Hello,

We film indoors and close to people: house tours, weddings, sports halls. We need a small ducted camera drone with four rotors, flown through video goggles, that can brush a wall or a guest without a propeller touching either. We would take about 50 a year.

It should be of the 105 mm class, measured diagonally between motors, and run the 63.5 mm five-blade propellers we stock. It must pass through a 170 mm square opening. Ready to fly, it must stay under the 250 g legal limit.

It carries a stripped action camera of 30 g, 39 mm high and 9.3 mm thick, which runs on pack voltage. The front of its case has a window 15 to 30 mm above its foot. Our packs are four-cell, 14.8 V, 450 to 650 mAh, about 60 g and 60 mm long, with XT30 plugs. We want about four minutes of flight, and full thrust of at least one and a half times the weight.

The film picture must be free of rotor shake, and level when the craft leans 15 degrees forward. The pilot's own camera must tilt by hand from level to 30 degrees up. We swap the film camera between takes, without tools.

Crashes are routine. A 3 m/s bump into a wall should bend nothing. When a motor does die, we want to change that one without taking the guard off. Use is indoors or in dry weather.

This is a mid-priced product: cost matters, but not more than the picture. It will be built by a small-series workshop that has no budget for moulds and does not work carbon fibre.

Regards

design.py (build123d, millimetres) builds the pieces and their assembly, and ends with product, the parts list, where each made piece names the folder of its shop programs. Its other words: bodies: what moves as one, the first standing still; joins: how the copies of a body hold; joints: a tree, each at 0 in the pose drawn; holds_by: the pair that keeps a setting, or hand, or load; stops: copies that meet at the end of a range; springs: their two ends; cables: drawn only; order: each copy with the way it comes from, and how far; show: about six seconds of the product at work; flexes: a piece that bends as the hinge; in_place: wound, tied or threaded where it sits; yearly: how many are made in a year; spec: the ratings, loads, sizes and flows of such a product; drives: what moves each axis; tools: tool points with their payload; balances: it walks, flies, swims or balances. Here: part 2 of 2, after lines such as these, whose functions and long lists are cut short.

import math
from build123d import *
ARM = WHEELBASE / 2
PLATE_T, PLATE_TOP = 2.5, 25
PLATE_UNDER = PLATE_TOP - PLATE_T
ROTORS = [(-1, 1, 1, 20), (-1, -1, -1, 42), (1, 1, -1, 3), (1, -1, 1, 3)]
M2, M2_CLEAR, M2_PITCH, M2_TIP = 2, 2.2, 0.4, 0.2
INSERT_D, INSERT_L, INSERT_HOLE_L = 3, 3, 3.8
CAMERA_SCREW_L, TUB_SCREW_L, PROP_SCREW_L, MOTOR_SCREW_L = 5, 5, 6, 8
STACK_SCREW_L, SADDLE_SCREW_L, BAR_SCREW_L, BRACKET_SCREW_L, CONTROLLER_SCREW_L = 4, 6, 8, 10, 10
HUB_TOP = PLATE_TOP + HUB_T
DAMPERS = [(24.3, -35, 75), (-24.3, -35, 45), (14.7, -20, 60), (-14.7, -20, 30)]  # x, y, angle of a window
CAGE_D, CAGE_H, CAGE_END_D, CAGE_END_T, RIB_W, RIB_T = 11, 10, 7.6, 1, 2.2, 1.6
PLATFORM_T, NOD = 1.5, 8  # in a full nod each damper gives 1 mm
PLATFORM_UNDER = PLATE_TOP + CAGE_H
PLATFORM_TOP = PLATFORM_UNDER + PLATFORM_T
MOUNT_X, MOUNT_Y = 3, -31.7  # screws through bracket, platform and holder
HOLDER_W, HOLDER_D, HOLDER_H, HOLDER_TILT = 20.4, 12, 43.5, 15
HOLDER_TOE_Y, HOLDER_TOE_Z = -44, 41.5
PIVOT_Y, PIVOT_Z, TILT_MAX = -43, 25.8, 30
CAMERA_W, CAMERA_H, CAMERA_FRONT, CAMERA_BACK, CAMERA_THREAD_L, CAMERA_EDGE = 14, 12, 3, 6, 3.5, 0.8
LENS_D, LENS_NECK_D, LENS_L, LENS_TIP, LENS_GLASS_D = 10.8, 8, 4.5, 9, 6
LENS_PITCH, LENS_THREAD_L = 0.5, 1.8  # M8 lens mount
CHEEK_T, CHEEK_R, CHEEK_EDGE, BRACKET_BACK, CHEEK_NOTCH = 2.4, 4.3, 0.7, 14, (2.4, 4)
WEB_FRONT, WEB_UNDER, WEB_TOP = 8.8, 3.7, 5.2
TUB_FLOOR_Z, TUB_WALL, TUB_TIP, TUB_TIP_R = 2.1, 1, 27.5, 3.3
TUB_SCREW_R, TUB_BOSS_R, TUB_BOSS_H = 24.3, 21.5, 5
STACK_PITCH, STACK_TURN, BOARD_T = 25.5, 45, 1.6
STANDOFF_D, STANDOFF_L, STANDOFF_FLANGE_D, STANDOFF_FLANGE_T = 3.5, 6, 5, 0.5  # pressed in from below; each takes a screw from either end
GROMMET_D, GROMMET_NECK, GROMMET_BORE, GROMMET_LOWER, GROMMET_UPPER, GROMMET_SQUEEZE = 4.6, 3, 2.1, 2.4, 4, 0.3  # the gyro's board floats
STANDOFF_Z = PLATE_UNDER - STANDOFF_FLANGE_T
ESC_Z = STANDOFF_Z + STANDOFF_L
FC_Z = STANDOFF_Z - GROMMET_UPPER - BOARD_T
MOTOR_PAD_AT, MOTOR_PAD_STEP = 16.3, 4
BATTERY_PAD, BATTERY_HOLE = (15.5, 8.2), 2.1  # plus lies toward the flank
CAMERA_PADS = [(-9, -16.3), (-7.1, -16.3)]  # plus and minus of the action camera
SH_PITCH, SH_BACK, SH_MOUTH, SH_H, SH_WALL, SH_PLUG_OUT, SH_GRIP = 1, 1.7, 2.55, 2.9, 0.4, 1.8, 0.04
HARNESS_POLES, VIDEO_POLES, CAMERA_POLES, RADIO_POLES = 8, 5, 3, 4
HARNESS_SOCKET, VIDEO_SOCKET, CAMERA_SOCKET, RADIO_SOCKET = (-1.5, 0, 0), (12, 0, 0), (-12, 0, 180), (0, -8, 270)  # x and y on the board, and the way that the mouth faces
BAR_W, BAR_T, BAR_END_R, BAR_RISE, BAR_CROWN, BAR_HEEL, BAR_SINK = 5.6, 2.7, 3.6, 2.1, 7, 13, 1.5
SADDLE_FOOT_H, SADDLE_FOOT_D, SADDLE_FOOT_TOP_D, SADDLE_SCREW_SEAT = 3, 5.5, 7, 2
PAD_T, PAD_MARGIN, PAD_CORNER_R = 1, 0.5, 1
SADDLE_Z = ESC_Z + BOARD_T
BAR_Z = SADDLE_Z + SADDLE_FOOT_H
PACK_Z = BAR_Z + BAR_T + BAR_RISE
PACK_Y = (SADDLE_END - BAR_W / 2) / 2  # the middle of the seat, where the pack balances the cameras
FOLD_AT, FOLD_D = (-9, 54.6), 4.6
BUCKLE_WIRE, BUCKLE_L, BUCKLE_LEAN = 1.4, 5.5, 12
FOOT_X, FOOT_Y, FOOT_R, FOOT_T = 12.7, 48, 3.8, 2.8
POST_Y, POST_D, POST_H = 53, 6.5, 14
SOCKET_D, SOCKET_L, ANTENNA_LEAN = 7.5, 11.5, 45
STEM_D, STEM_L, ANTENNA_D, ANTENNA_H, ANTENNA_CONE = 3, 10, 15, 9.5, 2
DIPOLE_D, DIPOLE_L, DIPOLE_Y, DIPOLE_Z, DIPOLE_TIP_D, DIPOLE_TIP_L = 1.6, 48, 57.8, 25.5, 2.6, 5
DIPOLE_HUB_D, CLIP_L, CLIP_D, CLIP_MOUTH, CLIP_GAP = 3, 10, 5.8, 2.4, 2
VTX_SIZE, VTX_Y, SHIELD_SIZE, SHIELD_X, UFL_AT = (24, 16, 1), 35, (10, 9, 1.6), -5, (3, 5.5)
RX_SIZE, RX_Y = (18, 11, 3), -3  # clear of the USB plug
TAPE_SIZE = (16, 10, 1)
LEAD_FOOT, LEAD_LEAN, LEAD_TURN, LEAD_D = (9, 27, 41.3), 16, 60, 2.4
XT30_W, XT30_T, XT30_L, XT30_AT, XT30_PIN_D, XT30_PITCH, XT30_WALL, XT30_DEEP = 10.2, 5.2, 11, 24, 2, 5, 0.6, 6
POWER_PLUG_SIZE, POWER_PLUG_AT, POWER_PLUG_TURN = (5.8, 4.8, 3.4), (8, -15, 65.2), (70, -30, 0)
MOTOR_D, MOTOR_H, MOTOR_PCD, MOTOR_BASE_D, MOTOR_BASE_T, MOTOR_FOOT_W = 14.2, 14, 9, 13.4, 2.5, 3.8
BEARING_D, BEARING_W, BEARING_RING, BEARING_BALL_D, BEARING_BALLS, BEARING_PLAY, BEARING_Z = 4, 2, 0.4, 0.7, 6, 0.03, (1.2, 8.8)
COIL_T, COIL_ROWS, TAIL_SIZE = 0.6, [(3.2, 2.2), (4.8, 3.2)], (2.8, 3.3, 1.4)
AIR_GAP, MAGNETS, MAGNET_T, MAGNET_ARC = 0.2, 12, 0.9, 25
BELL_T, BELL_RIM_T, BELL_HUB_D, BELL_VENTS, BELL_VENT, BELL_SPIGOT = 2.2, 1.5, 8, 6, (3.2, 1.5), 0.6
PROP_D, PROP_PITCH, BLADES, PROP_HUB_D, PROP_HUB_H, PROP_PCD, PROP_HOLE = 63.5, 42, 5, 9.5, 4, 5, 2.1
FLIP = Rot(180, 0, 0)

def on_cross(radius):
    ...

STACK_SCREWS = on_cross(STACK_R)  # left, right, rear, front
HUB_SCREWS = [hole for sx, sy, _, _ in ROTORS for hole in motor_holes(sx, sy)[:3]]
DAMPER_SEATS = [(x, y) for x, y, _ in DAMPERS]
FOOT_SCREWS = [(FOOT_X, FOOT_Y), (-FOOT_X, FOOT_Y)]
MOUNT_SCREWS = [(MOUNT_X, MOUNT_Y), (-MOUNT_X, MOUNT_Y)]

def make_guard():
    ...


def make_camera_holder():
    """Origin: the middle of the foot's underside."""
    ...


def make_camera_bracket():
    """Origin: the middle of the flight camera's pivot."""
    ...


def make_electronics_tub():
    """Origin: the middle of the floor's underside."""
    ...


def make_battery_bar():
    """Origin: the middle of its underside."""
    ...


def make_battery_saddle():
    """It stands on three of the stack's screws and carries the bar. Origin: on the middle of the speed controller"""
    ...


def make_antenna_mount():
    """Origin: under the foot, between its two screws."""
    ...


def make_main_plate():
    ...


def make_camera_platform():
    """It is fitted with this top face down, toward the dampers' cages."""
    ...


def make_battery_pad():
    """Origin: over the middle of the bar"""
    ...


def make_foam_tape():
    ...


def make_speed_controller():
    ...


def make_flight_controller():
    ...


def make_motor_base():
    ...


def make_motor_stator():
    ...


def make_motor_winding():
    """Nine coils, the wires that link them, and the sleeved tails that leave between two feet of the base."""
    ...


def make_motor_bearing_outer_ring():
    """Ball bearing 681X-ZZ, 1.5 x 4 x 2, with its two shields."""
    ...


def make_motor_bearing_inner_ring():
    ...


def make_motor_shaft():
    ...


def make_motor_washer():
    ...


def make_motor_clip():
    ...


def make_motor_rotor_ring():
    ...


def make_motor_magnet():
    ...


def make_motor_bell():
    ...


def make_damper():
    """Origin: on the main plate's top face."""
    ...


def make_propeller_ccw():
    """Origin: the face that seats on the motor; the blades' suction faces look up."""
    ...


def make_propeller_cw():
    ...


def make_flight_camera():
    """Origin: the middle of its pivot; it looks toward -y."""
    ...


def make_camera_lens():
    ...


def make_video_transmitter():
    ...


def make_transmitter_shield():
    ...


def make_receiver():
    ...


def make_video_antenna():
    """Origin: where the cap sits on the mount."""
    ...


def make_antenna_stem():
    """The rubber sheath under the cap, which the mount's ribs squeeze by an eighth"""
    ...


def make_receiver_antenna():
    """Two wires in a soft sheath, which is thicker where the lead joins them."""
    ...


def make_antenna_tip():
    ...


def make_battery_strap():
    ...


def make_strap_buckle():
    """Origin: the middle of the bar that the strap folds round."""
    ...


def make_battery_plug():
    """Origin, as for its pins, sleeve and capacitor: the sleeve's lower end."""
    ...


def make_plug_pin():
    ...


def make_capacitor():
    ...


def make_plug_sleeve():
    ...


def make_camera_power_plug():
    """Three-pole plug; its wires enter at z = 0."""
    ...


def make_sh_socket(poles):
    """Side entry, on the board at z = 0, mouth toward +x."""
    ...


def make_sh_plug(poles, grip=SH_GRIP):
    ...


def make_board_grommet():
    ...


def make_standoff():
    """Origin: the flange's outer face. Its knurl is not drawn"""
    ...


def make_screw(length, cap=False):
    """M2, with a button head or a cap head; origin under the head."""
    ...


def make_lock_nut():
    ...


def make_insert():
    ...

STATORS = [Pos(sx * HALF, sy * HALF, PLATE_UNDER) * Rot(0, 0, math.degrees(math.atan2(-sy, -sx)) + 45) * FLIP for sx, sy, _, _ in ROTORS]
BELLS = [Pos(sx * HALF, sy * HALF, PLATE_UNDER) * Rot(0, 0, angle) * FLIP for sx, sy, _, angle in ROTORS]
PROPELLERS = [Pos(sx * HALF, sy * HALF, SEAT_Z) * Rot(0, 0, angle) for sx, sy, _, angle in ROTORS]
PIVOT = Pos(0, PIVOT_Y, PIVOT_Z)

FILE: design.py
DAMPERS_MIDDLE = [0, sum(y for _, y in DAMPER_SEATS) / len(DAMPER_SEATS), PLATE_TOP + CAGE_H / 2]
ESC = Pos(0, 0, ESC_Z) * Rot(0, 0, STACK_TURN)
FC = Pos(0, 0, FC_Z) * Rot(0, 0, STACK_TURN)
HARNESS_ENDS = [ESC * Pos(*HARNESS_SOCKET[:2]) * FLIP, FC * Pos(*HARNESS_SOCKET[:2], BOARD_T)]
VIDEO_PORT, CAMERA_PORT, RADIO_PORT = [FC * Pos(x, y) * Rot(0, 0, way) * FLIP for x, y, way in (VIDEO_SOCKET, CAMERA_SOCKET, RADIO_SOCKET)]
VTX = Pos(0, VTX_Y, PLATE_TOP + TAPE_SIZE[2])
RX = Pos(0, 0, TUB_FLOOR_Z + TUB_WALL + TAPE_SIZE[2]) * Rot(0, 0, STACK_TURN) * Pos(0, RX_Y)
ANTENNA = Pos(0, POST_Y, PLATE_TOP + POST_H) * Rot(-ANTENNA_LEAN, 0, 0) * Pos(0, 0, SOCKET_L)
DIPOLE = Pos(0, DIPOLE_Y, DIPOLE_Z)
LEAD = Pos(*LEAD_FOOT) * Rot(LEAD_LEAN, 0, 0) * Rot(0, 0, LEAD_TURN)
POWER_PLUG = Pos(*POWER_PLUG_AT) * Rot(*POWER_PLUG_TURN)

if __name__ == "__main__":
    base, stator, winding, shaft = make_motor_base(), make_motor_stator(), make_motor_winding(), make_motor_shaft()
    outer_ring, inner_ring, washer, clip = make_motor_bearing_outer_ring(), make_motor_bearing_inner_ring(), make_motor_washer(), make_motor_clip()
    bell, rotor_ring, magnet = make_motor_bell(), make_motor_rotor_ring(), make_motor_magnet()
    propeller = {1: make_propeller_ccw(), -1: make_propeller_cw()}
    damper, grommet, standoff, tape = make_damper(), make_board_grommet(), make_standoff(), make_foam_tape()
    nut, insert, tip, pin = make_lock_nut(), make_insert(), make_antenna_tip(), make_plug_pin()
    harness_socket, harness_plug = make_sh_socket(HARNESS_POLES), make_sh_plug(HARNESS_POLES)
    screw = {length: make_screw(length) for length in {CAMERA_SCREW_L, PROP_SCREW_L, MOTOR_SCREW_L, BRACKET_SCREW_L, STACK_SCREW_L, SADDLE_SCREW_L, BAR_SCREW_L, CONTROLLER_SCREW_L}}
    tub_screw = make_screw(TUB_SCREW_L, cap=True)
    assembly = Compound(children=[
        Pos(0, 0, PLATE_UNDER) * make_main_plate(),  # Main plate
        Pos(0, 0, 0) * make_guard(),  # Guard
        Pos(0, 0, TUB_FLOOR_Z) * make_electronics_tub(),  # Electronics tub
        Pos(0, 0, PLATFORM_TOP) * Rot(0, 180, 0) * make_camera_platform(),  # Camera platform
        *[Pos(x, y, PLATE_TOP) * Rot(0, 0, angle) * damper for x, y, angle in DAMPERS],  # Damper
        Pos(0, MOUNT_Y, PLATFORM_TOP) * make_camera_holder(),  # Camera holder
        PIVOT * make_camera_bracket(),  # Camera bracket
        PIVOT * make_flight_camera(),  # Flight camera
        PIVOT * make_camera_lens(),  # Camera lens
        Pos(0, 0, BAR_Z) * make_battery_bar(),  # Battery bar
        Pos(0, 0, SADDLE_Z) * make_battery_saddle(),  # Battery saddle
        Pos(0, 0, PACK_Z - PAD_T) * make_battery_pad(),  # Battery pad
        Pos(0, 0, 0) * make_battery_strap(),  # Battery strap
        Pos(0, *FOLD_AT) * Rot(BUCKLE_LEAN, 0, 0) * make_strap_buckle(),  # Strap buckle
        Pos(0, FOOT_Y, PLATE_TOP) * make_antenna_mount(),  # Antenna mount
        ANTENNA * make_video_antenna(),  # Video antenna
        ANTENNA * make_antenna_stem(),  # Antenna stem
        DIPOLE * make_receiver_antenna(),  # Receiver antenna
        *[DIPOLE * Pos(side * (DIPOLE_L - DIPOLE_TIP_L) / 2, 0) * tip for side in (1, -1)],  # Antenna tip
        ESC * make_speed_controller(),  # Speed controller
        FC * make_flight_controller(),  # Flight controller
        *[Pos(x, y, STANDOFF_Z) * standoff for x, y in STACK_SCREWS],  # Standoff
        *[Pos(x, y, FC_Z - GROMMET_LOWER) * grommet for x, y in STACK_SCREWS],  # Board grommet
        *[place * harness_socket for place in HARNESS_ENDS],  # Harness socket
        *[place * harness_plug for place in HARNESS_ENDS],  # Harness plug
        VIDEO_PORT * make_sh_socket(VIDEO_POLES),  # Video socket
        VIDEO_PORT * make_sh_plug(VIDEO_POLES),  # Video plug
        CAMERA_PORT * make_sh_socket(CAMERA_POLES),  # Camera socket
        CAMERA_PORT * make_sh_plug(CAMERA_POLES),  # Camera plug
        RADIO_PORT * make_sh_socket(RADIO_POLES),  # Signal socket
        RADIO_PORT * make_sh_plug(RADIO_POLES),  # Signal plug
        VTX * make_video_transmitter(),  # Video transmitter
        VTX * make_transmitter_shield(),  # Transmitter shield
        RX * make_receiver(),  # Receiver
        *[place * Pos(0, 0, -TAPE_SIZE[2]) * tape for place in (VTX * Rot(0, 0, 90), RX)],  # Foam tape
        LEAD * make_battery_plug(),  # Battery plug
        *[LEAD * Pos(side * XT30_PITCH / 2, 0) * pin for side in (1, -1)],  # Plug pin
        LEAD * make_plug_sleeve(),  # Plug sleeve
        LEAD * make_capacitor(),  # Capacitor
        POWER_PLUG * make_camera_power_plug(),  # Camera power plug
        *[place * base for place in STATORS],  # Motor base
        *[place * stator for place in STATORS],  # Motor stator
        *[place * winding for place in STATORS],  # Motor winding
        *[place * Pos(0, 0, z) * outer_ring for place in STATORS for z in BEARING_Z],  # Motor bearing outer ring
        *[place * Pos(0, 0, z) * inner_ring for place in BELLS for z in BEARING_Z],  # Motor bearing inner ring
        *[place * shaft for place in BELLS],  # Motor shaft
        *[place * washer for place in BELLS],  # Motor washer
        *[place * clip for place in BELLS],  # Motor clip
        *[place * bell for place in BELLS],  # Motor bell
        *[place * rotor_ring for place in BELLS],  # Motor rotor ring
        *[place * Rot(0, 0, k * 360 / MAGNETS) * magnet for place in BELLS for k in range(MAGNETS)],  # Motor magnet
        *[place * propeller[hand] for place, (_, _, hand, _) in zip(PROPELLERS, ROTORS) if hand > 0],  # Propeller CCW
        *[place * propeller[hand] for place, (_, _, hand, _) in zip(PROPELLERS, ROTORS) if hand < 0],  # Propeller CW
        *[place * Pos(side * PROP_PCD / 2, 0, -PROP_HUB_H) * FLIP * screw[PROP_SCREW_L] for place in PROPELLERS for side in (1, -1)],  # Propeller screw
        *[Pos(x, y, HUB_TOP) * screw[MOTOR_SCREW_L] for x, y in HUB_SCREWS],  # Motor screw
        *[PIVOT * Rot(0, side * 90, 0) * Pos(0, 0, CAMERA_W / 2 + CHEEK_T) * screw[CAMERA_SCREW_L] for side in (1, -1)],  # Camera screw
        *[Pos(x, y, PIVOT_Z + WEB_UNDER) * FLIP * screw[BRACKET_SCREW_L] for x, y in MOUNT_SCREWS],  # Bracket screw
        *[Pos(x, y, PLATE_TOP) * tub_screw for x, y in on_cross(TUB_SCREW_R)],  # Tub screw
        *[Pos(x, y, BAR_Z + BAR_T - BAR_SINK) * screw[BAR_SCREW_L] for x, y in STACK_SCREWS[:2]],  # Bar screw
        Pos(*STACK_SCREWS[2], SADDLE_Z + SADDLE_SCREW_SEAT) * screw[SADDLE_SCREW_L],  # Saddle screw
        Pos(*STACK_SCREWS[3], ESC_Z + BOARD_T) * screw[STACK_SCREW_L],  # Stack screw
        *[Pos(x, y, FC_Z - GROMMET_LOWER + GROMMET_SQUEEZE) * FLIP * screw[CONTROLLER_SCREW_L] for x, y in STACK_SCREWS],  # Controller screw
        *[Pos(x, y, PLATE_TOP + FOOT_T) * screw[MOTOR_SCREW_L] for x, y in FOOT_SCREWS],  # Antenna screw
        *[Pos(x, y, PLATE_UNDER) * FLIP * nut for x, y in FOOT_SCREWS],  # Lock nut
        *[Pos(x, y, PLATE_UNDER) * insert for x, y in on_cross(TUB_SCREW_R)],  # Insert
        *[Pos(x, y, PLATFORM_TOP) * FLIP * insert for x, y in MOUNT_SCREWS],  # Insert
    ])


WIRE_COLOURS = {"red": "#d8383c plastic", "black": "black rubber", "yellow": "#e0b020 plastic", "white": "white plastic"}


def copies(piece, first, last=None):
    """The names of a piece's copies: 1 to first, or first to last."""
    return [f"{piece}-{k}" for k in (range(first, last + 1) if last else range(1, first + 1))]


def of_motor(number, pieces):
    """The copies of these pieces that belong to one motor."""
    return [name for piece, count in pieces.items() for name in copies(piece, (number - 1) * count + 1, number * count)]


def spot(place, x=0, y=0, z=0):
    return (place * Pos(x, y, z)).position


def way(place, x=0, y=0, z=0):
    return list(spot(place, x, y, z) - place.position)


def cable(d, colour, points, last_on="frame"):
    """A lead through these points, which runs smoothly from each to the next."""
    points = [Vector(p) for p in points]
    steps = [(b - a).normalized() for a, b in zip(points, points[1:])]
    ways = [steps[0], *((a + b).normalized() for a, b in zip(steps, steps[1:])), steps[-1]]
    through = [["frame", list(p), list(w)] for p, w in zip(points, ways)]
    through[-1][0] = last_on
    return {"d": d, "finish": WIRE_COLOURS[colour], "through": through}


def twisted(d, colours, points, ends, lay):
    """Wires laid round each other along one route, from which each goes on to its own end; lay is the length of a turn."""
    route, wires = Edge.make_spline([Vector(p) for p in points]), []
    count, radius = round(4 * route.length / lay), 0.52 * d / math.sin(math.pi / len(colours))
    frames = route.locations([k / count for k in range(count + 1)], frame_method=FrameMethod.CORRECTED)
    for n, (colour, end) in enumerate(zip(colours, ends)):
        wires.append(cable(d, colour, [*(spot(frame * Rot(0, 0, 90 * k + 360 * n / len(colours)), radius) for k, frame in enumerate(frames)), end]))
    return wires


def motor_leads(sx, sy):
    """Three phases: out under the arm, up its flank side and down on their pads."""
    on_arm = lambda along, aside, z: (sx * (along + aside) / math.sqrt(2), sy * (along - aside) / math.sqrt(2), z)
    start, low, pad = ARM - COIL_ROWS[1][0] + COIL_T / 2 - TAIL_SIZE[0], PLATE_UNDER - MOTOR_BASE_T / 2, ESC_Z + BOARD_T + 0.5
    return [cable(1, "black", [
        on_arm(start, 1.05 * k, low), on_arm(start - 2, 1.05 * k + 0.2, low), on_arm(39, 3 + 1.3 * k, low), on_arm(33, 6.3 + 1.1 * k, PLATE_UNDER + 0.3),
        on_arm(27, 5.8 + 1.2 * k, PLATE_TOP + 1.8), on_arm(21.5, 4.3 + 1.5 * k, pad + 0.2), on_arm(18, 1.8 + 2.8 * k, pad + 0.7), on_arm(MOTOR_PAD_AT, MOTOR_PAD_STEP * k, pad),
    ]) for k in (-1, 0, 1)]


def pole(place, k, poles, out=0):
    """Where wire k leaves an SH plug, or a place further out."""
    return spot(place, SH_MOUTH + SH_PLUG_OUT + out, (k - (poles - 1) / 2) * SH_PITCH, SH_H / 2)


def slack(place, k, poles, loop):
    """The points of wire k's loop in front of an SH plug."""
    return [(*list(pole(place, k, poles, out))[:2], z) for out, z in loop]


ESC_TOP, VTX_TOP = ESC * Pos(0, 0, BOARD_T), VTX * Pos(0, 0, VTX_SIZE[2])
# Slack, by which each board is plugged in before it goes into place: distance from the plug's wire face, and height
HARNESS_LOOP = [(1.2, 26.4), (3, 24.6), (4.6, 22.4), (7, 21.9), (14.6, 21.9), (16.8, 19.8), (14.8, 17.8), (12.4, 19), (9, 19.5), (1.5, 19.4)]
RADIO_LOOP = [(1, 14.8), (3.2, 12.7), (1, 10.5), (-16.6, 10.5), (-19, 8.2), (-16.6, 5.8)]
SIGNAL_COLOURS = ["red", "black", "yellow", "white"]

# Rails
#   VBAT 14.8 V (16.8 full), 6 A in hover and 32 A in bursts: XT30 plug, 18 AWG pair, shunts and surge diode of the speed controller.
#     The diode clamps at 27.6 V, under the rating of all that hangs on this rail: current amplifier 28 V, MOSFETs 30 V, regulators and capacitors 35 V.
#     The flight controller reads the shunts and holds the throttle to 32 A on a fresh pack.
#     As is usual on such craft there is no fuse and no stop button: the radio disarms the motors, and the plug isolates.
#   7 V 15 mA: regulator on the speed controller, for the four gate drivers; it keeps the battery's surges from the gates (20 V).
#   5 V 2 A: converter on the flight controller, for flight camera and video transmitter.
#   4.5 V: from 5 V or from USB, through a diode each, for the receiver and the flight controller's regulator.
#   3.3 V: one regulator on each board, for processors, gyro and overlay chip.
# Users
#   Motors 1 to 4, 8 A at peak: channels 1 to 4 of the speed controller, three 26 AWG leads each; back-EMF gives position and speed.
#   Flight controller: VBAT, four DShot lines and the current signal, by the harness.
#   Flight camera: 5 V and video, by the 3-pole plug. Transmitter: 5 V, video and a control line, by the 5-pole plug.
#   Receiver: 4.5 V and a serial port, by the 4-pole plug.
#   Action camera (with a converter in its own shell): VBAT, by the twisted pair.
CABLES = [
    *(lead for sx, sy, _, _ in ROTORS for lead in motor_leads(sx, sy)),
    cable(LEAD_D, "red", [spot(LEAD, XT30_PITCH / 2, 0, XT30_AT), spot(LEAD, 1.5, 0, 16), spot(LEAD, 1.3, 0, 4), spot(LEAD, 1.3, 0, 0), (10.4, 27.2, 37.6), (11.2, 22.6, 34.4), (11.8, 16.5, 33.2), (13.2, 10, 32.3), spot(ESC_TOP, BATTERY_PAD[0], -BATTERY_PAD[1], LEAD_D / 2)]),
    cable(LEAD_D, "black", [spot(LEAD, -XT30_PITCH / 2, 0, XT30_AT), spot(LEAD, -1.5, 0, 16), spot(LEAD, -1.3, 0, 4), spot(LEAD, -1.3, 0, 0), (8.3, 26.3, 37), (7.7, 24.2, 32.6), (6.5, 20.4, 30.9), spot(ESC_TOP, *BATTERY_PAD, LEAD_D / 2)]),
    *twisted(0.9, ["red", "black"], [spot(POWER_PLUG), spot(POWER_PLUG, 0, 0, -3), (9.6, -7.5, 59.5), (9.8, -0.8, 50), (9, -10, 44.5), (8.4, -18.5, 39.5), (7.2, -18, 33.4)], [spot(ESC_TOP, *pad, 0.45) for pad in CAMERA_PADS], lay=18),
    *(cable(0.7, colour, [pole(HARNESS_ENDS[0], HARNESS_POLES - 1 - k, HARNESS_POLES), *slack(HARNESS_ENDS[1], k, HARNESS_POLES, HARNESS_LOOP), pole(HARNESS_ENDS[1], k, HARNESS_POLES)])
      for k, colour in enumerate(["red", "black", "yellow", "white", "white", "white", "white", "black"])),
    *(cable(0.7, colour, [pole(VIDEO_PORT, k, VIDEO_POLES), pole(VIDEO_PORT, k, VIDEO_POLES, 3.5), (15.5 + 0.8 * k, 22.5 - 0.3 * k, 17), (17.2 + 0.3 * k, 27 + 0.9 * k, 22), (16.6, 27.8 + 0.9 * k, 27), (14.2, 28.5 + k, 29), spot(VTX_TOP, 11, k - 6.2, 0.35)])
      for k, colour in enumerate(SIGNAL_COLOURS)),
    *(cable(0.7, colour, [pole(CAMERA_PORT, k, CAMERA_POLES), pole(CAMERA_PORT, k, CAMERA_POLES, 3.5), (-10.2 - 0.9 * k, -22.1 - 0.2 * k, 15.5), (-5.9 - 0.8 * k, -28.7 - 0.4 * k, 17.5), (-0.5 - k, -32, 22.5), spot(PIVOT, 1 - k, CAMERA_BACK + 2, -0.6), spot(PIVOT, 1 - k, CAMERA_BACK, -0.4)], "flight camera")
      for k, colour in enumerate(SIGNAL_COLOURS[:CAMERA_POLES])),
    *(cable(0.7, colour, [pole(RADIO_PORT, k, RADIO_POLES), *slack(RADIO_PORT, k, RADIO_POLES, RADIO_LOOP), spot(RX, 1.5 - k, RX_SIZE[1] / 2, RX_SIZE[2] / 2)])
      for k, colour in enumerate(SIGNAL_COLOURS)),
    cable(1.1, "black", [spot(VTX_TOP, *UFL_AT, 2), (2.2, 43, 31), spot(ANTENNA, 0, 0, -SOCKET_L - 7.5), spot(ANTENNA, 0, 0, -SOCKET_L - 3), spot(ANTENNA, 0, 0, -STEM_L)]),
    cable(0.9, "black", [spot(RX, RX_SIZE[0] / 2, 0, RX_SIZE[2] / 2), spot(RX, 12, 1, 2.5), spot(RX, 15, 5.6, 7.5), spot(RX, 18.5, 7.4, 9.9), (12.8, 24, 18), (16.6, 33, 21.5), (16.9, 36.4, 26),
                         (14, 41, 26.8), (8.8, 43.6, 28.4), (6.2, 49, 28.6), (4.8, 55, 29.4), (2.2, 57.8, 30.8), spot(DIPOLE, 0, 0, 3.6), spot(DIPOLE, 0, 0, DIPOLE_HUB_D / 2)]),
]

NUMBERS = range(1, len(ROTORS) + 1)
MOTOR_FIXED = {"Motor base": 1, "Motor stator": 1, "Motor winding": 1, "Motor bearing outer ring": 2}
MOTOR_TURNING = {"Motor bearing inner ring": 2, "Motor shaft": 1, "Motor washer": 1, "Motor clip": 1, "Motor bell": 1, "Motor rotor ring": 1, "Motor magnet": MAGNETS}
PROPELLER_OF = {1: "Propeller CCW-1", 2: "Propeller CW-1", 3: "Propeller CW-2", 4: "Propeller CCW-2"}
LEAD_SOCKETS = ["Video socket-1", "Camera socket-1", "Signal socket-1"]
MOTOR = "brushless outrunner motor 1106, 3800 KV, 16.8 V 8 A, shaft 1.5"  # 8 A in bursts, cooled by its propeller
CAMERA = "FPV nano camera 14 mm, 5 V 0.6 W, lens 1.8 mm"
PIGTAIL = "XT30 battery lead, 18 AWG, with sleeved polymer capacitor 220 uF 35 V"
TRANSMITTER = "video transmitter 5.8 GHz 25 to 400 mW, 5 V 2 W"
STRAP = "hook and loop battery strap 12 x 150, rubberised, with buckle"
ANTENNA_UNIT = "capped 5.8 GHz antenna with U.FL lead"
DIPOLE_UNIT = "T antenna 2.4 GHz with U.FL lead"
ABOVE, BELOW = [0, 0, 1], [0, 0, -1]


def made(folder, material, finish):
    return {"folder": folder, "material": material, "finish": finish}


def bought(name, material, finish, grams, threads=()):
    return {"bought": name, "material": material, "finish": finish, "grams": grams, **({"threads": list(threads)} if threads else {})}


def m2_thread(start, end, male=False):
    return {"male": male, "d": M2, "pitch": M2_PITCH, "from": list(start), "to": list(end)}


def lens_thread(male):
    return {"male": male, "d": LENS_NECK_D, "pitch": LENS_PITCH, "from": [0, -CAMERA_FRONT, 0], "to": [0, LENS_THREAD_L - CAMERA_FRONT, 0]}


def socket_screw(length, head="button", patch=True):
    """A screw without a lock nut has a locking patch."""
    return bought(f"{head} head socket screw M2x{length}, 10.9" + ", locking nylon patch" * patch, "steel", "blackened steel", round(0.06 + 0.02 * length, 2), [m2_thread((0, 0, 0), (0, 0, -length), True)])


def put(names, side, travel):
    return {"put": names, "from": side, "travel": travel}


def plug_in(end):
    """A harness plug comes down in front of its socket, between the board's parts, and then slides in."""
    place = HARNESS_ENDS[end - 1]
    return {"put": [f"Harness plug-{end}"], "path": [way(place, SH_MOUTH + 1.5 * SH_WALL), way(place, z=2 * SH_H)]}


product = {
    "name": "Ducted pusher quadcopter drone, 105 mm cinewhoop",
    "yearly": 50,
    "pieces": {
        "Main plate": made("main_plate", "aluminium 7075-T6", "black anodised"),
        "Camera platform": made("camera_platform", "aluminium 7075-T6", "black anodised"),
        "Guard": made("guard", "PA12", "white plastic"),
        "Electronics tub": made("electronics_tub", "PA12", "white plastic"),
        "Camera holder": made("camera_holder", "PA12", "white plastic"),
        "Camera bracket": made("camera_bracket", "PA12", "white plastic"),
        "Battery bar": made("battery_bar", "PA12", "white plastic"),
        "Antenna mount": made("antenna_mount", "PA12", "white plastic"),
        "Battery saddle": made("battery_saddle", "PA12", "black plastic"),
        "Battery pad": made("battery_pad", "rubber EPDM", "black rubber"),
        "Foam tape": made("foam_tape", "foam", "black foam"),
        "Speed controller": made("speed_controller", "FR4", "black plastic"),
        "Flight controller": made("flight_controller", "FR4", "black plastic"),
        "Motor base": bought(MOTOR, "aluminium 7075", "black anodised", 0.6, [m2_thread((x, y, 0), (x, y, MOTOR_BASE_T)) for x, y in on_cross(MOTOR_PCD / 2)]),
        "Motor stator": bought(MOTOR, "silicon steel", "dark grey paint", 1.7),
        "Motor winding": bought(MOTOR, "copper", "copper", 1.2),
        "Motor bearing outer ring": bought(MOTOR, "steel", "steel", 0.08),
        "Motor bearing inner ring": bought(MOTOR, "steel", "steel", 0.04),  # drawn in one with its balls
        "Motor shaft": bought(MOTOR, "steel", "steel", 0.23),
        "Motor washer": bought(MOTOR, "brass", "brass", 0.005),
        "Motor clip": bought(MOTOR, "steel", "blackened steel", 0.01),
        "Motor bell": bought(MOTOR, "aluminium 7075", "black anodised", 0.6, [m2_thread((x, 0, MOTOR_H), (x, 0, MOTOR_H - BELL_T)) for x in (PROP_PCD / 2, -PROP_PCD / 2)]),
        "Motor rotor ring": bought(MOTOR, "steel", "black paint", 1.3),
        "Motor magnet": bought(MOTOR, "neodymium", "nickel", 0.1),
        "Propeller CCW": bought("propeller 2.5 inch, five blades, T-mount, CCW", "PC", "#3c423f clear plastic", 1.3),
        "Propeller CW": bought("propeller 2.5 inch, five blades, T-mount, CW", "PC", "#3c423f clear plastic", 1.3),
        "Flight camera": bought(CAMERA, "ABS", "#2b2929 plastic", 2.2, [lens_thread(False), *(m2_thread((side * CAMERA_W / 2, 0, 0), (side * (CAMERA_W / 2 - CAMERA_THREAD_L), 0, 0)) for side in (1, -1))]),
        "Camera lens": bought(CAMERA, "glass", "#101018 plastic", 1, [lens_thread(True)]),  # a plastic barrel and its glass, drawn as one
        "Video transmitter": bought(TRANSMITTER, "FR4", "#33402a plastic", 1.8),
        "Transmitter shield": bought(TRANSMITTER, "steel", "brass", 0.4),
        "Video antenna": bought(ANTENNA_UNIT, "ABS", "black plastic", 1.9),
        "Antenna stem": bought(ANTENNA_UNIT, "rubber", "black rubber", 0.1),
        "Receiver": bought("radio receiver 2.4 GHz, serial, 5 V 0.3 W, sleeved", "FR4", "black plastic", 0.8),
        "Receiver antenna": bought(DIPOLE_UNIT, "rubber", "black rubber", 0.5),  # the copper in its sheath is not drawn
        "Antenna tip": bought(DIPOLE_UNIT, "PVC", "white plastic", 0.05),
        "Battery strap": bought(STRAP, "fabric", "black fabric", 1.4),  # drawn as one closed loop, without its hook and loop overlap
        "Strap buckle": bought(STRAP, "steel", "blackened steel", 0.5),
        "Battery plug": bought(PIGTAIL, "PA6", "#f0a818 plastic", 0.4),
        "Plug pin": bought(PIGTAIL, "brass", "gold", 0.25),
        "Plug sleeve": bought(PIGTAIL, "rubber", "black rubber", 0.6),  # polyolefin shrink sleeve
        "Capacitor": bought(PIGTAIL, "aluminium", "dark grey paint", 0.6),
        "Camera power plug": bought("JST ZH plug, 3 poles", "PA6", "white plastic", 0.1),
        "Harness socket": bought("JST SH socket SM08B-SRSS-TB", "PA6", "ivory plastic", 0.2),
        "Harness plug": bought("JST SH plug SHR-08V-S", "PA6", "white plastic", 0.1),
        "Video socket": bought("JST SH socket SM05B-SRSS-TB", "PA6", "ivory plastic", 0.12),
        "Video plug": bought("JST SH plug SHR-05V-S", "PA6", "white plastic", 0.06),
        "Camera socket": bought("JST SH socket SM03B-SRSS-TB", "PA6", "ivory plastic", 0.08),
        "Camera plug": bought("JST SH plug SHR-03V-S", "PA6", "white plastic", 0.04),
        "Signal socket": bought("JST SH socket SM04B-SRSS-TB", "PA6", "ivory plastic", 0.1),
        "Signal plug": bought("JST SH plug SHR-04V-S", "PA6", "white plastic", 0.05),
        "Damper": bought("gimbal damper with pull tails, open cage 11 x 10, for 5.6 mm holes, silicone 60 Shore A", "silicone", "#1584b8 plastic", 0.5),
        "Standoff": bought("knurled press-in standoff M2 x 6, flanged, through thread, for a 3.5 mm hole", "stainless steel 303", "steel", 0.35, [m2_thread((0, 0, 0), (0, 0, STANDOFF_L))]),
        "Board grommet": bought("silicone stack grommet M2 x 8, for a 3 mm hole", "silicone", "black rubber", 0.1),
        "Propeller screw": socket_screw(PROP_SCREW_L),
        "Motor screw": socket_screw(MOTOR_SCREW_L),
        "Camera screw": socket_screw(CAMERA_SCREW_L),
        "Bracket screw": socket_screw(BRACKET_SCREW_L),
        "Tub screw": socket_screw(TUB_SCREW_L, head="cap"),
        "Bar screw": socket_screw(BAR_SCREW_L),
        "Saddle screw": socket_screw(SADDLE_SCREW_L),
        "Stack screw": socket_screw(STACK_SCREW_L),
        "Controller screw": socket_screw(CONTROLLER_SCREW_L),
        "Antenna screw": socket_screw(MOTOR_SCREW_L, patch=False),
        "Lock nut": {"bought": "ISO10511 M2", "finish": "zinc steel"},
        "Insert": {"bought": f"INSERT M2x{INSERT_L}"},
    },
    "bodies": {
        "frame": ["Main plate-1"],
        **{f"rotor {n}": [*of_motor(n, MOTOR_TURNING), PROPELLER_OF[n], *of_motor(n, {"Propeller screw": 2})] for n in NUMBERS},
        "platform": ["Camera platform-1", "Camera holder-1", "Camera bracket-1", *copies("Bracket screw", 2), *copies("Insert", 5, 6)],
        "flight camera": ["Flight camera-1", "Camera lens-1", *copies("Camera screw", 2)],
    },
    "joins": [
        *([damper, plate, "snap"] for damper in copies("Damper", 4) for plate in ("Main plate-1", "Camera platform-1")),
        *([name, "Flight controller-1", "snap"] for name in copies("Board grommet", 4)),
        *([name, "Main plate-1", "press"] for name in copies("Standoff", 4)),
        # The inserts are melted in, and their knurls hold them
        *([name, "Electronics tub-1", "press"] for name in copies("Insert", 4)),
        *([name, "Camera holder-1", "press"] for name in copies("Insert", 5, 6)),
        ["Harness socket-1", "Speed controller-1", "solder"],
        *([name, "Flight controller-1", "solder"] for name in ("Harness socket-2", *LEAD_SOCKETS)),
        # The plugs are held by their friction ribs, and pull out by hand
        *([f"{kind} plug-{k}", f"{kind} socket-{k}", "press"] for kind, count in (("Harness", 2), ("Video", 1), ("Camera", 1), ("Signal", 1)) for k in range(1, count + 1)),
        # The tape and the pad bring their own adhesive
        ["Battery pad-1", "Battery saddle-1", "glue"],
        ["Foam tape-1", "Main plate-1", "glue"], ["Video transmitter-1", "Foam tape-1", "glue"],
        ["Foam tape-2", "Electronics tub-1", "glue"], ["Receiver-1", "Foam tape-2", "glue"],
        ["Antenna stem-1", "Antenna mount-1", "press"],
        ["Receiver antenna-1", "Antenna mount-1", "snap"],
    ],
    "joints": [
        *({"name": f"rotor {n}", "type": "hinge", "on": "frame", "moves": f"rotor {n}", "at": list(spot(PROPELLERS[n - 1])), "axis": ABOVE} for n in NUMBERS),
        # The platform floats every way on its four rubber springs, which all flex alike; only its nod is given
        {"name": "platform nod", "type": "hinge", "on": "frame", "moves": "platform", "at": DAMPERS_MIDDLE, "axis": [-1, 0, 0], "range": [-NOD, NOD], "flexes": "Damper-1"},
        {"name": "camera tilt", "type": "hinge", "on": "platform", "moves": "flight camera", "at": list(spot(PIVOT)), "axis": [-1, 0, 0], "range": [0, TILT_MAX], "holds_by": ["Camera bracket-1", "Flight camera-1"]},
    ],
    "springs": [{"copy": damper, "from": ["frame", [x, y, PLATE_TOP]], "to": ["platform", [x, y, PLATFORM_UNDER]]} for damper, (x, y) in zip(copies("Damper", 4), DAMPER_SEATS)],
    "stops": [{"joint": "camera tilt", "at": angle, "between": ["Flight camera-1", "Camera bracket-1"]} for angle in (0, TILT_MAX)],
    # 2.5 mN m an ampere, after 0.4 A of idle current: 5 A lasting and 8 A at peak. At full throttle the propeller asks 18 mN m at 39,000 rpm
    "drives": [{"joint": f"rotor {n}", "by": [f"Motor stator-{n}", f"Motor rotor ring-{n}"], "rated": 0.011, "peak": 0.019, "speed": 234000, "brake": False} for n in NUMBERS],
    "tools": [
        {"on": "Camera holder-1", "at": [0, MOUNT_Y, HOLDER_TOE_Z + HOLDER_H / 2], "payload_kg": 0.03},
        {"on": "Battery pad-1", "at": [0, PACK_Y, PACK_Z], "payload_kg": 0.06},
    ],
    "balances": True,
    "cables": CABLES,
    "order": [
        {"put": ["Main plate-1"]},

        put(copies("Standoff", 4), BELOW, 8),
        # The battery lead and the action camera's pair are soldered to the loose board; their plugs stand on these leads alone
        {"group": "speed controller", "steps": [
            {"put": ["Speed controller-1"]}, put(["Harness socket-1"], BELOW, 10), plug_in(1),
            put(["Battery plug-1", *copies("Plug pin", 2), "Plug sleeve-1", "Capacitor-1"], ABOVE, 20), put(["Camera power plug-1"], ABOVE, 20)]},
        put(["@speed controller"], ABOVE, 20),
        put(["Stack screw-1"], ABOVE, 10),
        put(["Guard-1"], ABOVE, 80),
        # Each motor's leads are soldered as it goes on, while nothing stands over or beside the pads
        *(step for n in NUMBERS for step in (put(of_motor(n, MOTOR_FIXED | MOTOR_TURNING), BELOW, 25), put(of_motor(n, {"Motor screw": 3}), ABOVE, 12))),
        {"group": "battery seat", "steps": [{"put": ["Battery saddle-1"]}, put(["Battery pad-1"], ABOVE, 8), put(["Battery bar-1"], ABOVE, 8)]},
        {"put": ["@battery seat"], "path": [[0, 0, 4], [-50, 0, 0]]},
        put([*copies("Bar screw", 2), "Saddle screw-1"], ABOVE, 12),
        {"group": "flight controller", "steps": [
            {"put": ["Flight controller-1"]}, put(["Harness socket-2"], ABOVE, 10), put(LEAD_SOCKETS, BELOW, 10), plug_in(2),
            put(["Signal plug-1"], way(RADIO_PORT, 1), 8), put(copies("Board grommet", 4), ABOVE, 12)]},
        put(["@flight controller"], BELOW, 25),
        put(copies("Controller screw", 4), BELOW, 15),
        {"group": "tub", "steps": [{"put": ["Electronics tub-1"]}, put(copies("Insert", 4), ABOVE, 8), put(["Foam tape-2"], ABOVE, 25), put(["Receiver-1"], ABOVE, 25)]},
        put(["@tub"], BELOW, 25),
        put(copies("Tub screw", 4), ABOVE, 15),
        # Transmitter and flight camera come with their leads on, and are plugged in through the tub's notches
        put(["Foam tape-1"], ABOVE, 10),
        put(["Video transmitter-1", "Transmitter shield-1"], ABOVE, 10),
        put(["Video plug-1"], way(VIDEO_PORT, 1), 12),
        put(["Antenna mount-1"], ABOVE, 10),
        put(copies("Antenna screw", 2), ABOVE, 12),
        put(copies("Lock nut", 2), BELOW, 8),
        put(["Video antenna-1", "Antenna stem-1"], way(ANTENNA, 0, 0, 1), 15),
        put(["Receiver antenna-1", *copies("Antenna tip", 2)], [0, 1, 0], 10),
        {"put": ["Battery strap-1", "Strap buckle-1"], "in_place": "threaded"},  # through bar and saddle
        # Each damper's head is drawn through its eyelet by its tail: first the platform's four, then one by one the main plate's
        {"group": "cameras", "steps": [
            {"put": ["Camera holder-1"]}, put(copies("Insert", 5, 6), BELOW, 8), put(["Camera platform-1"], BELOW, 10), put(["Camera bracket-1"], BELOW, 10), put(copies("Bracket screw", 2), BELOW, 20),
            put(["Flight camera-1", "Camera lens-1"], [0, -1, 0], 20), put(["Camera screw-1"], [1, 0, 0], 10), put(["Camera screw-2"], [-1, 0, 0], 10), put(copies("Damper", 4), BELOW, 10)]},
        put(["@cameras"], ABOVE, 15),
        put(["Camera plug-1"], way(CAMERA_PORT, 1), 12),
        put(list(PROPELLER_OF.values()), BELOW, 15),
        put(copies("Propeller screw", 8), BELOW, 12),
    ],
    "show": [
        {"move": {"camera tilt": 20}, "seconds": 1},
        {"move": {f"rotor {n}": 360 * ROTORS[n - 1][2] for n in NUMBERS}, "seconds": 1.5},
        {"move": {f"rotor {n}": 2880 * ROTORS[n - 1][2] for n in NUMBERS}, "seconds": 3, "steady": True},
        {"move": {"camera tilt": 0}, "seconds": 0.5},
    ],
    "spec": {"grams": 140, "size": [151, 151, 84], "volts": 14.8, "watts": 90, "run_hours": 0.07},
}
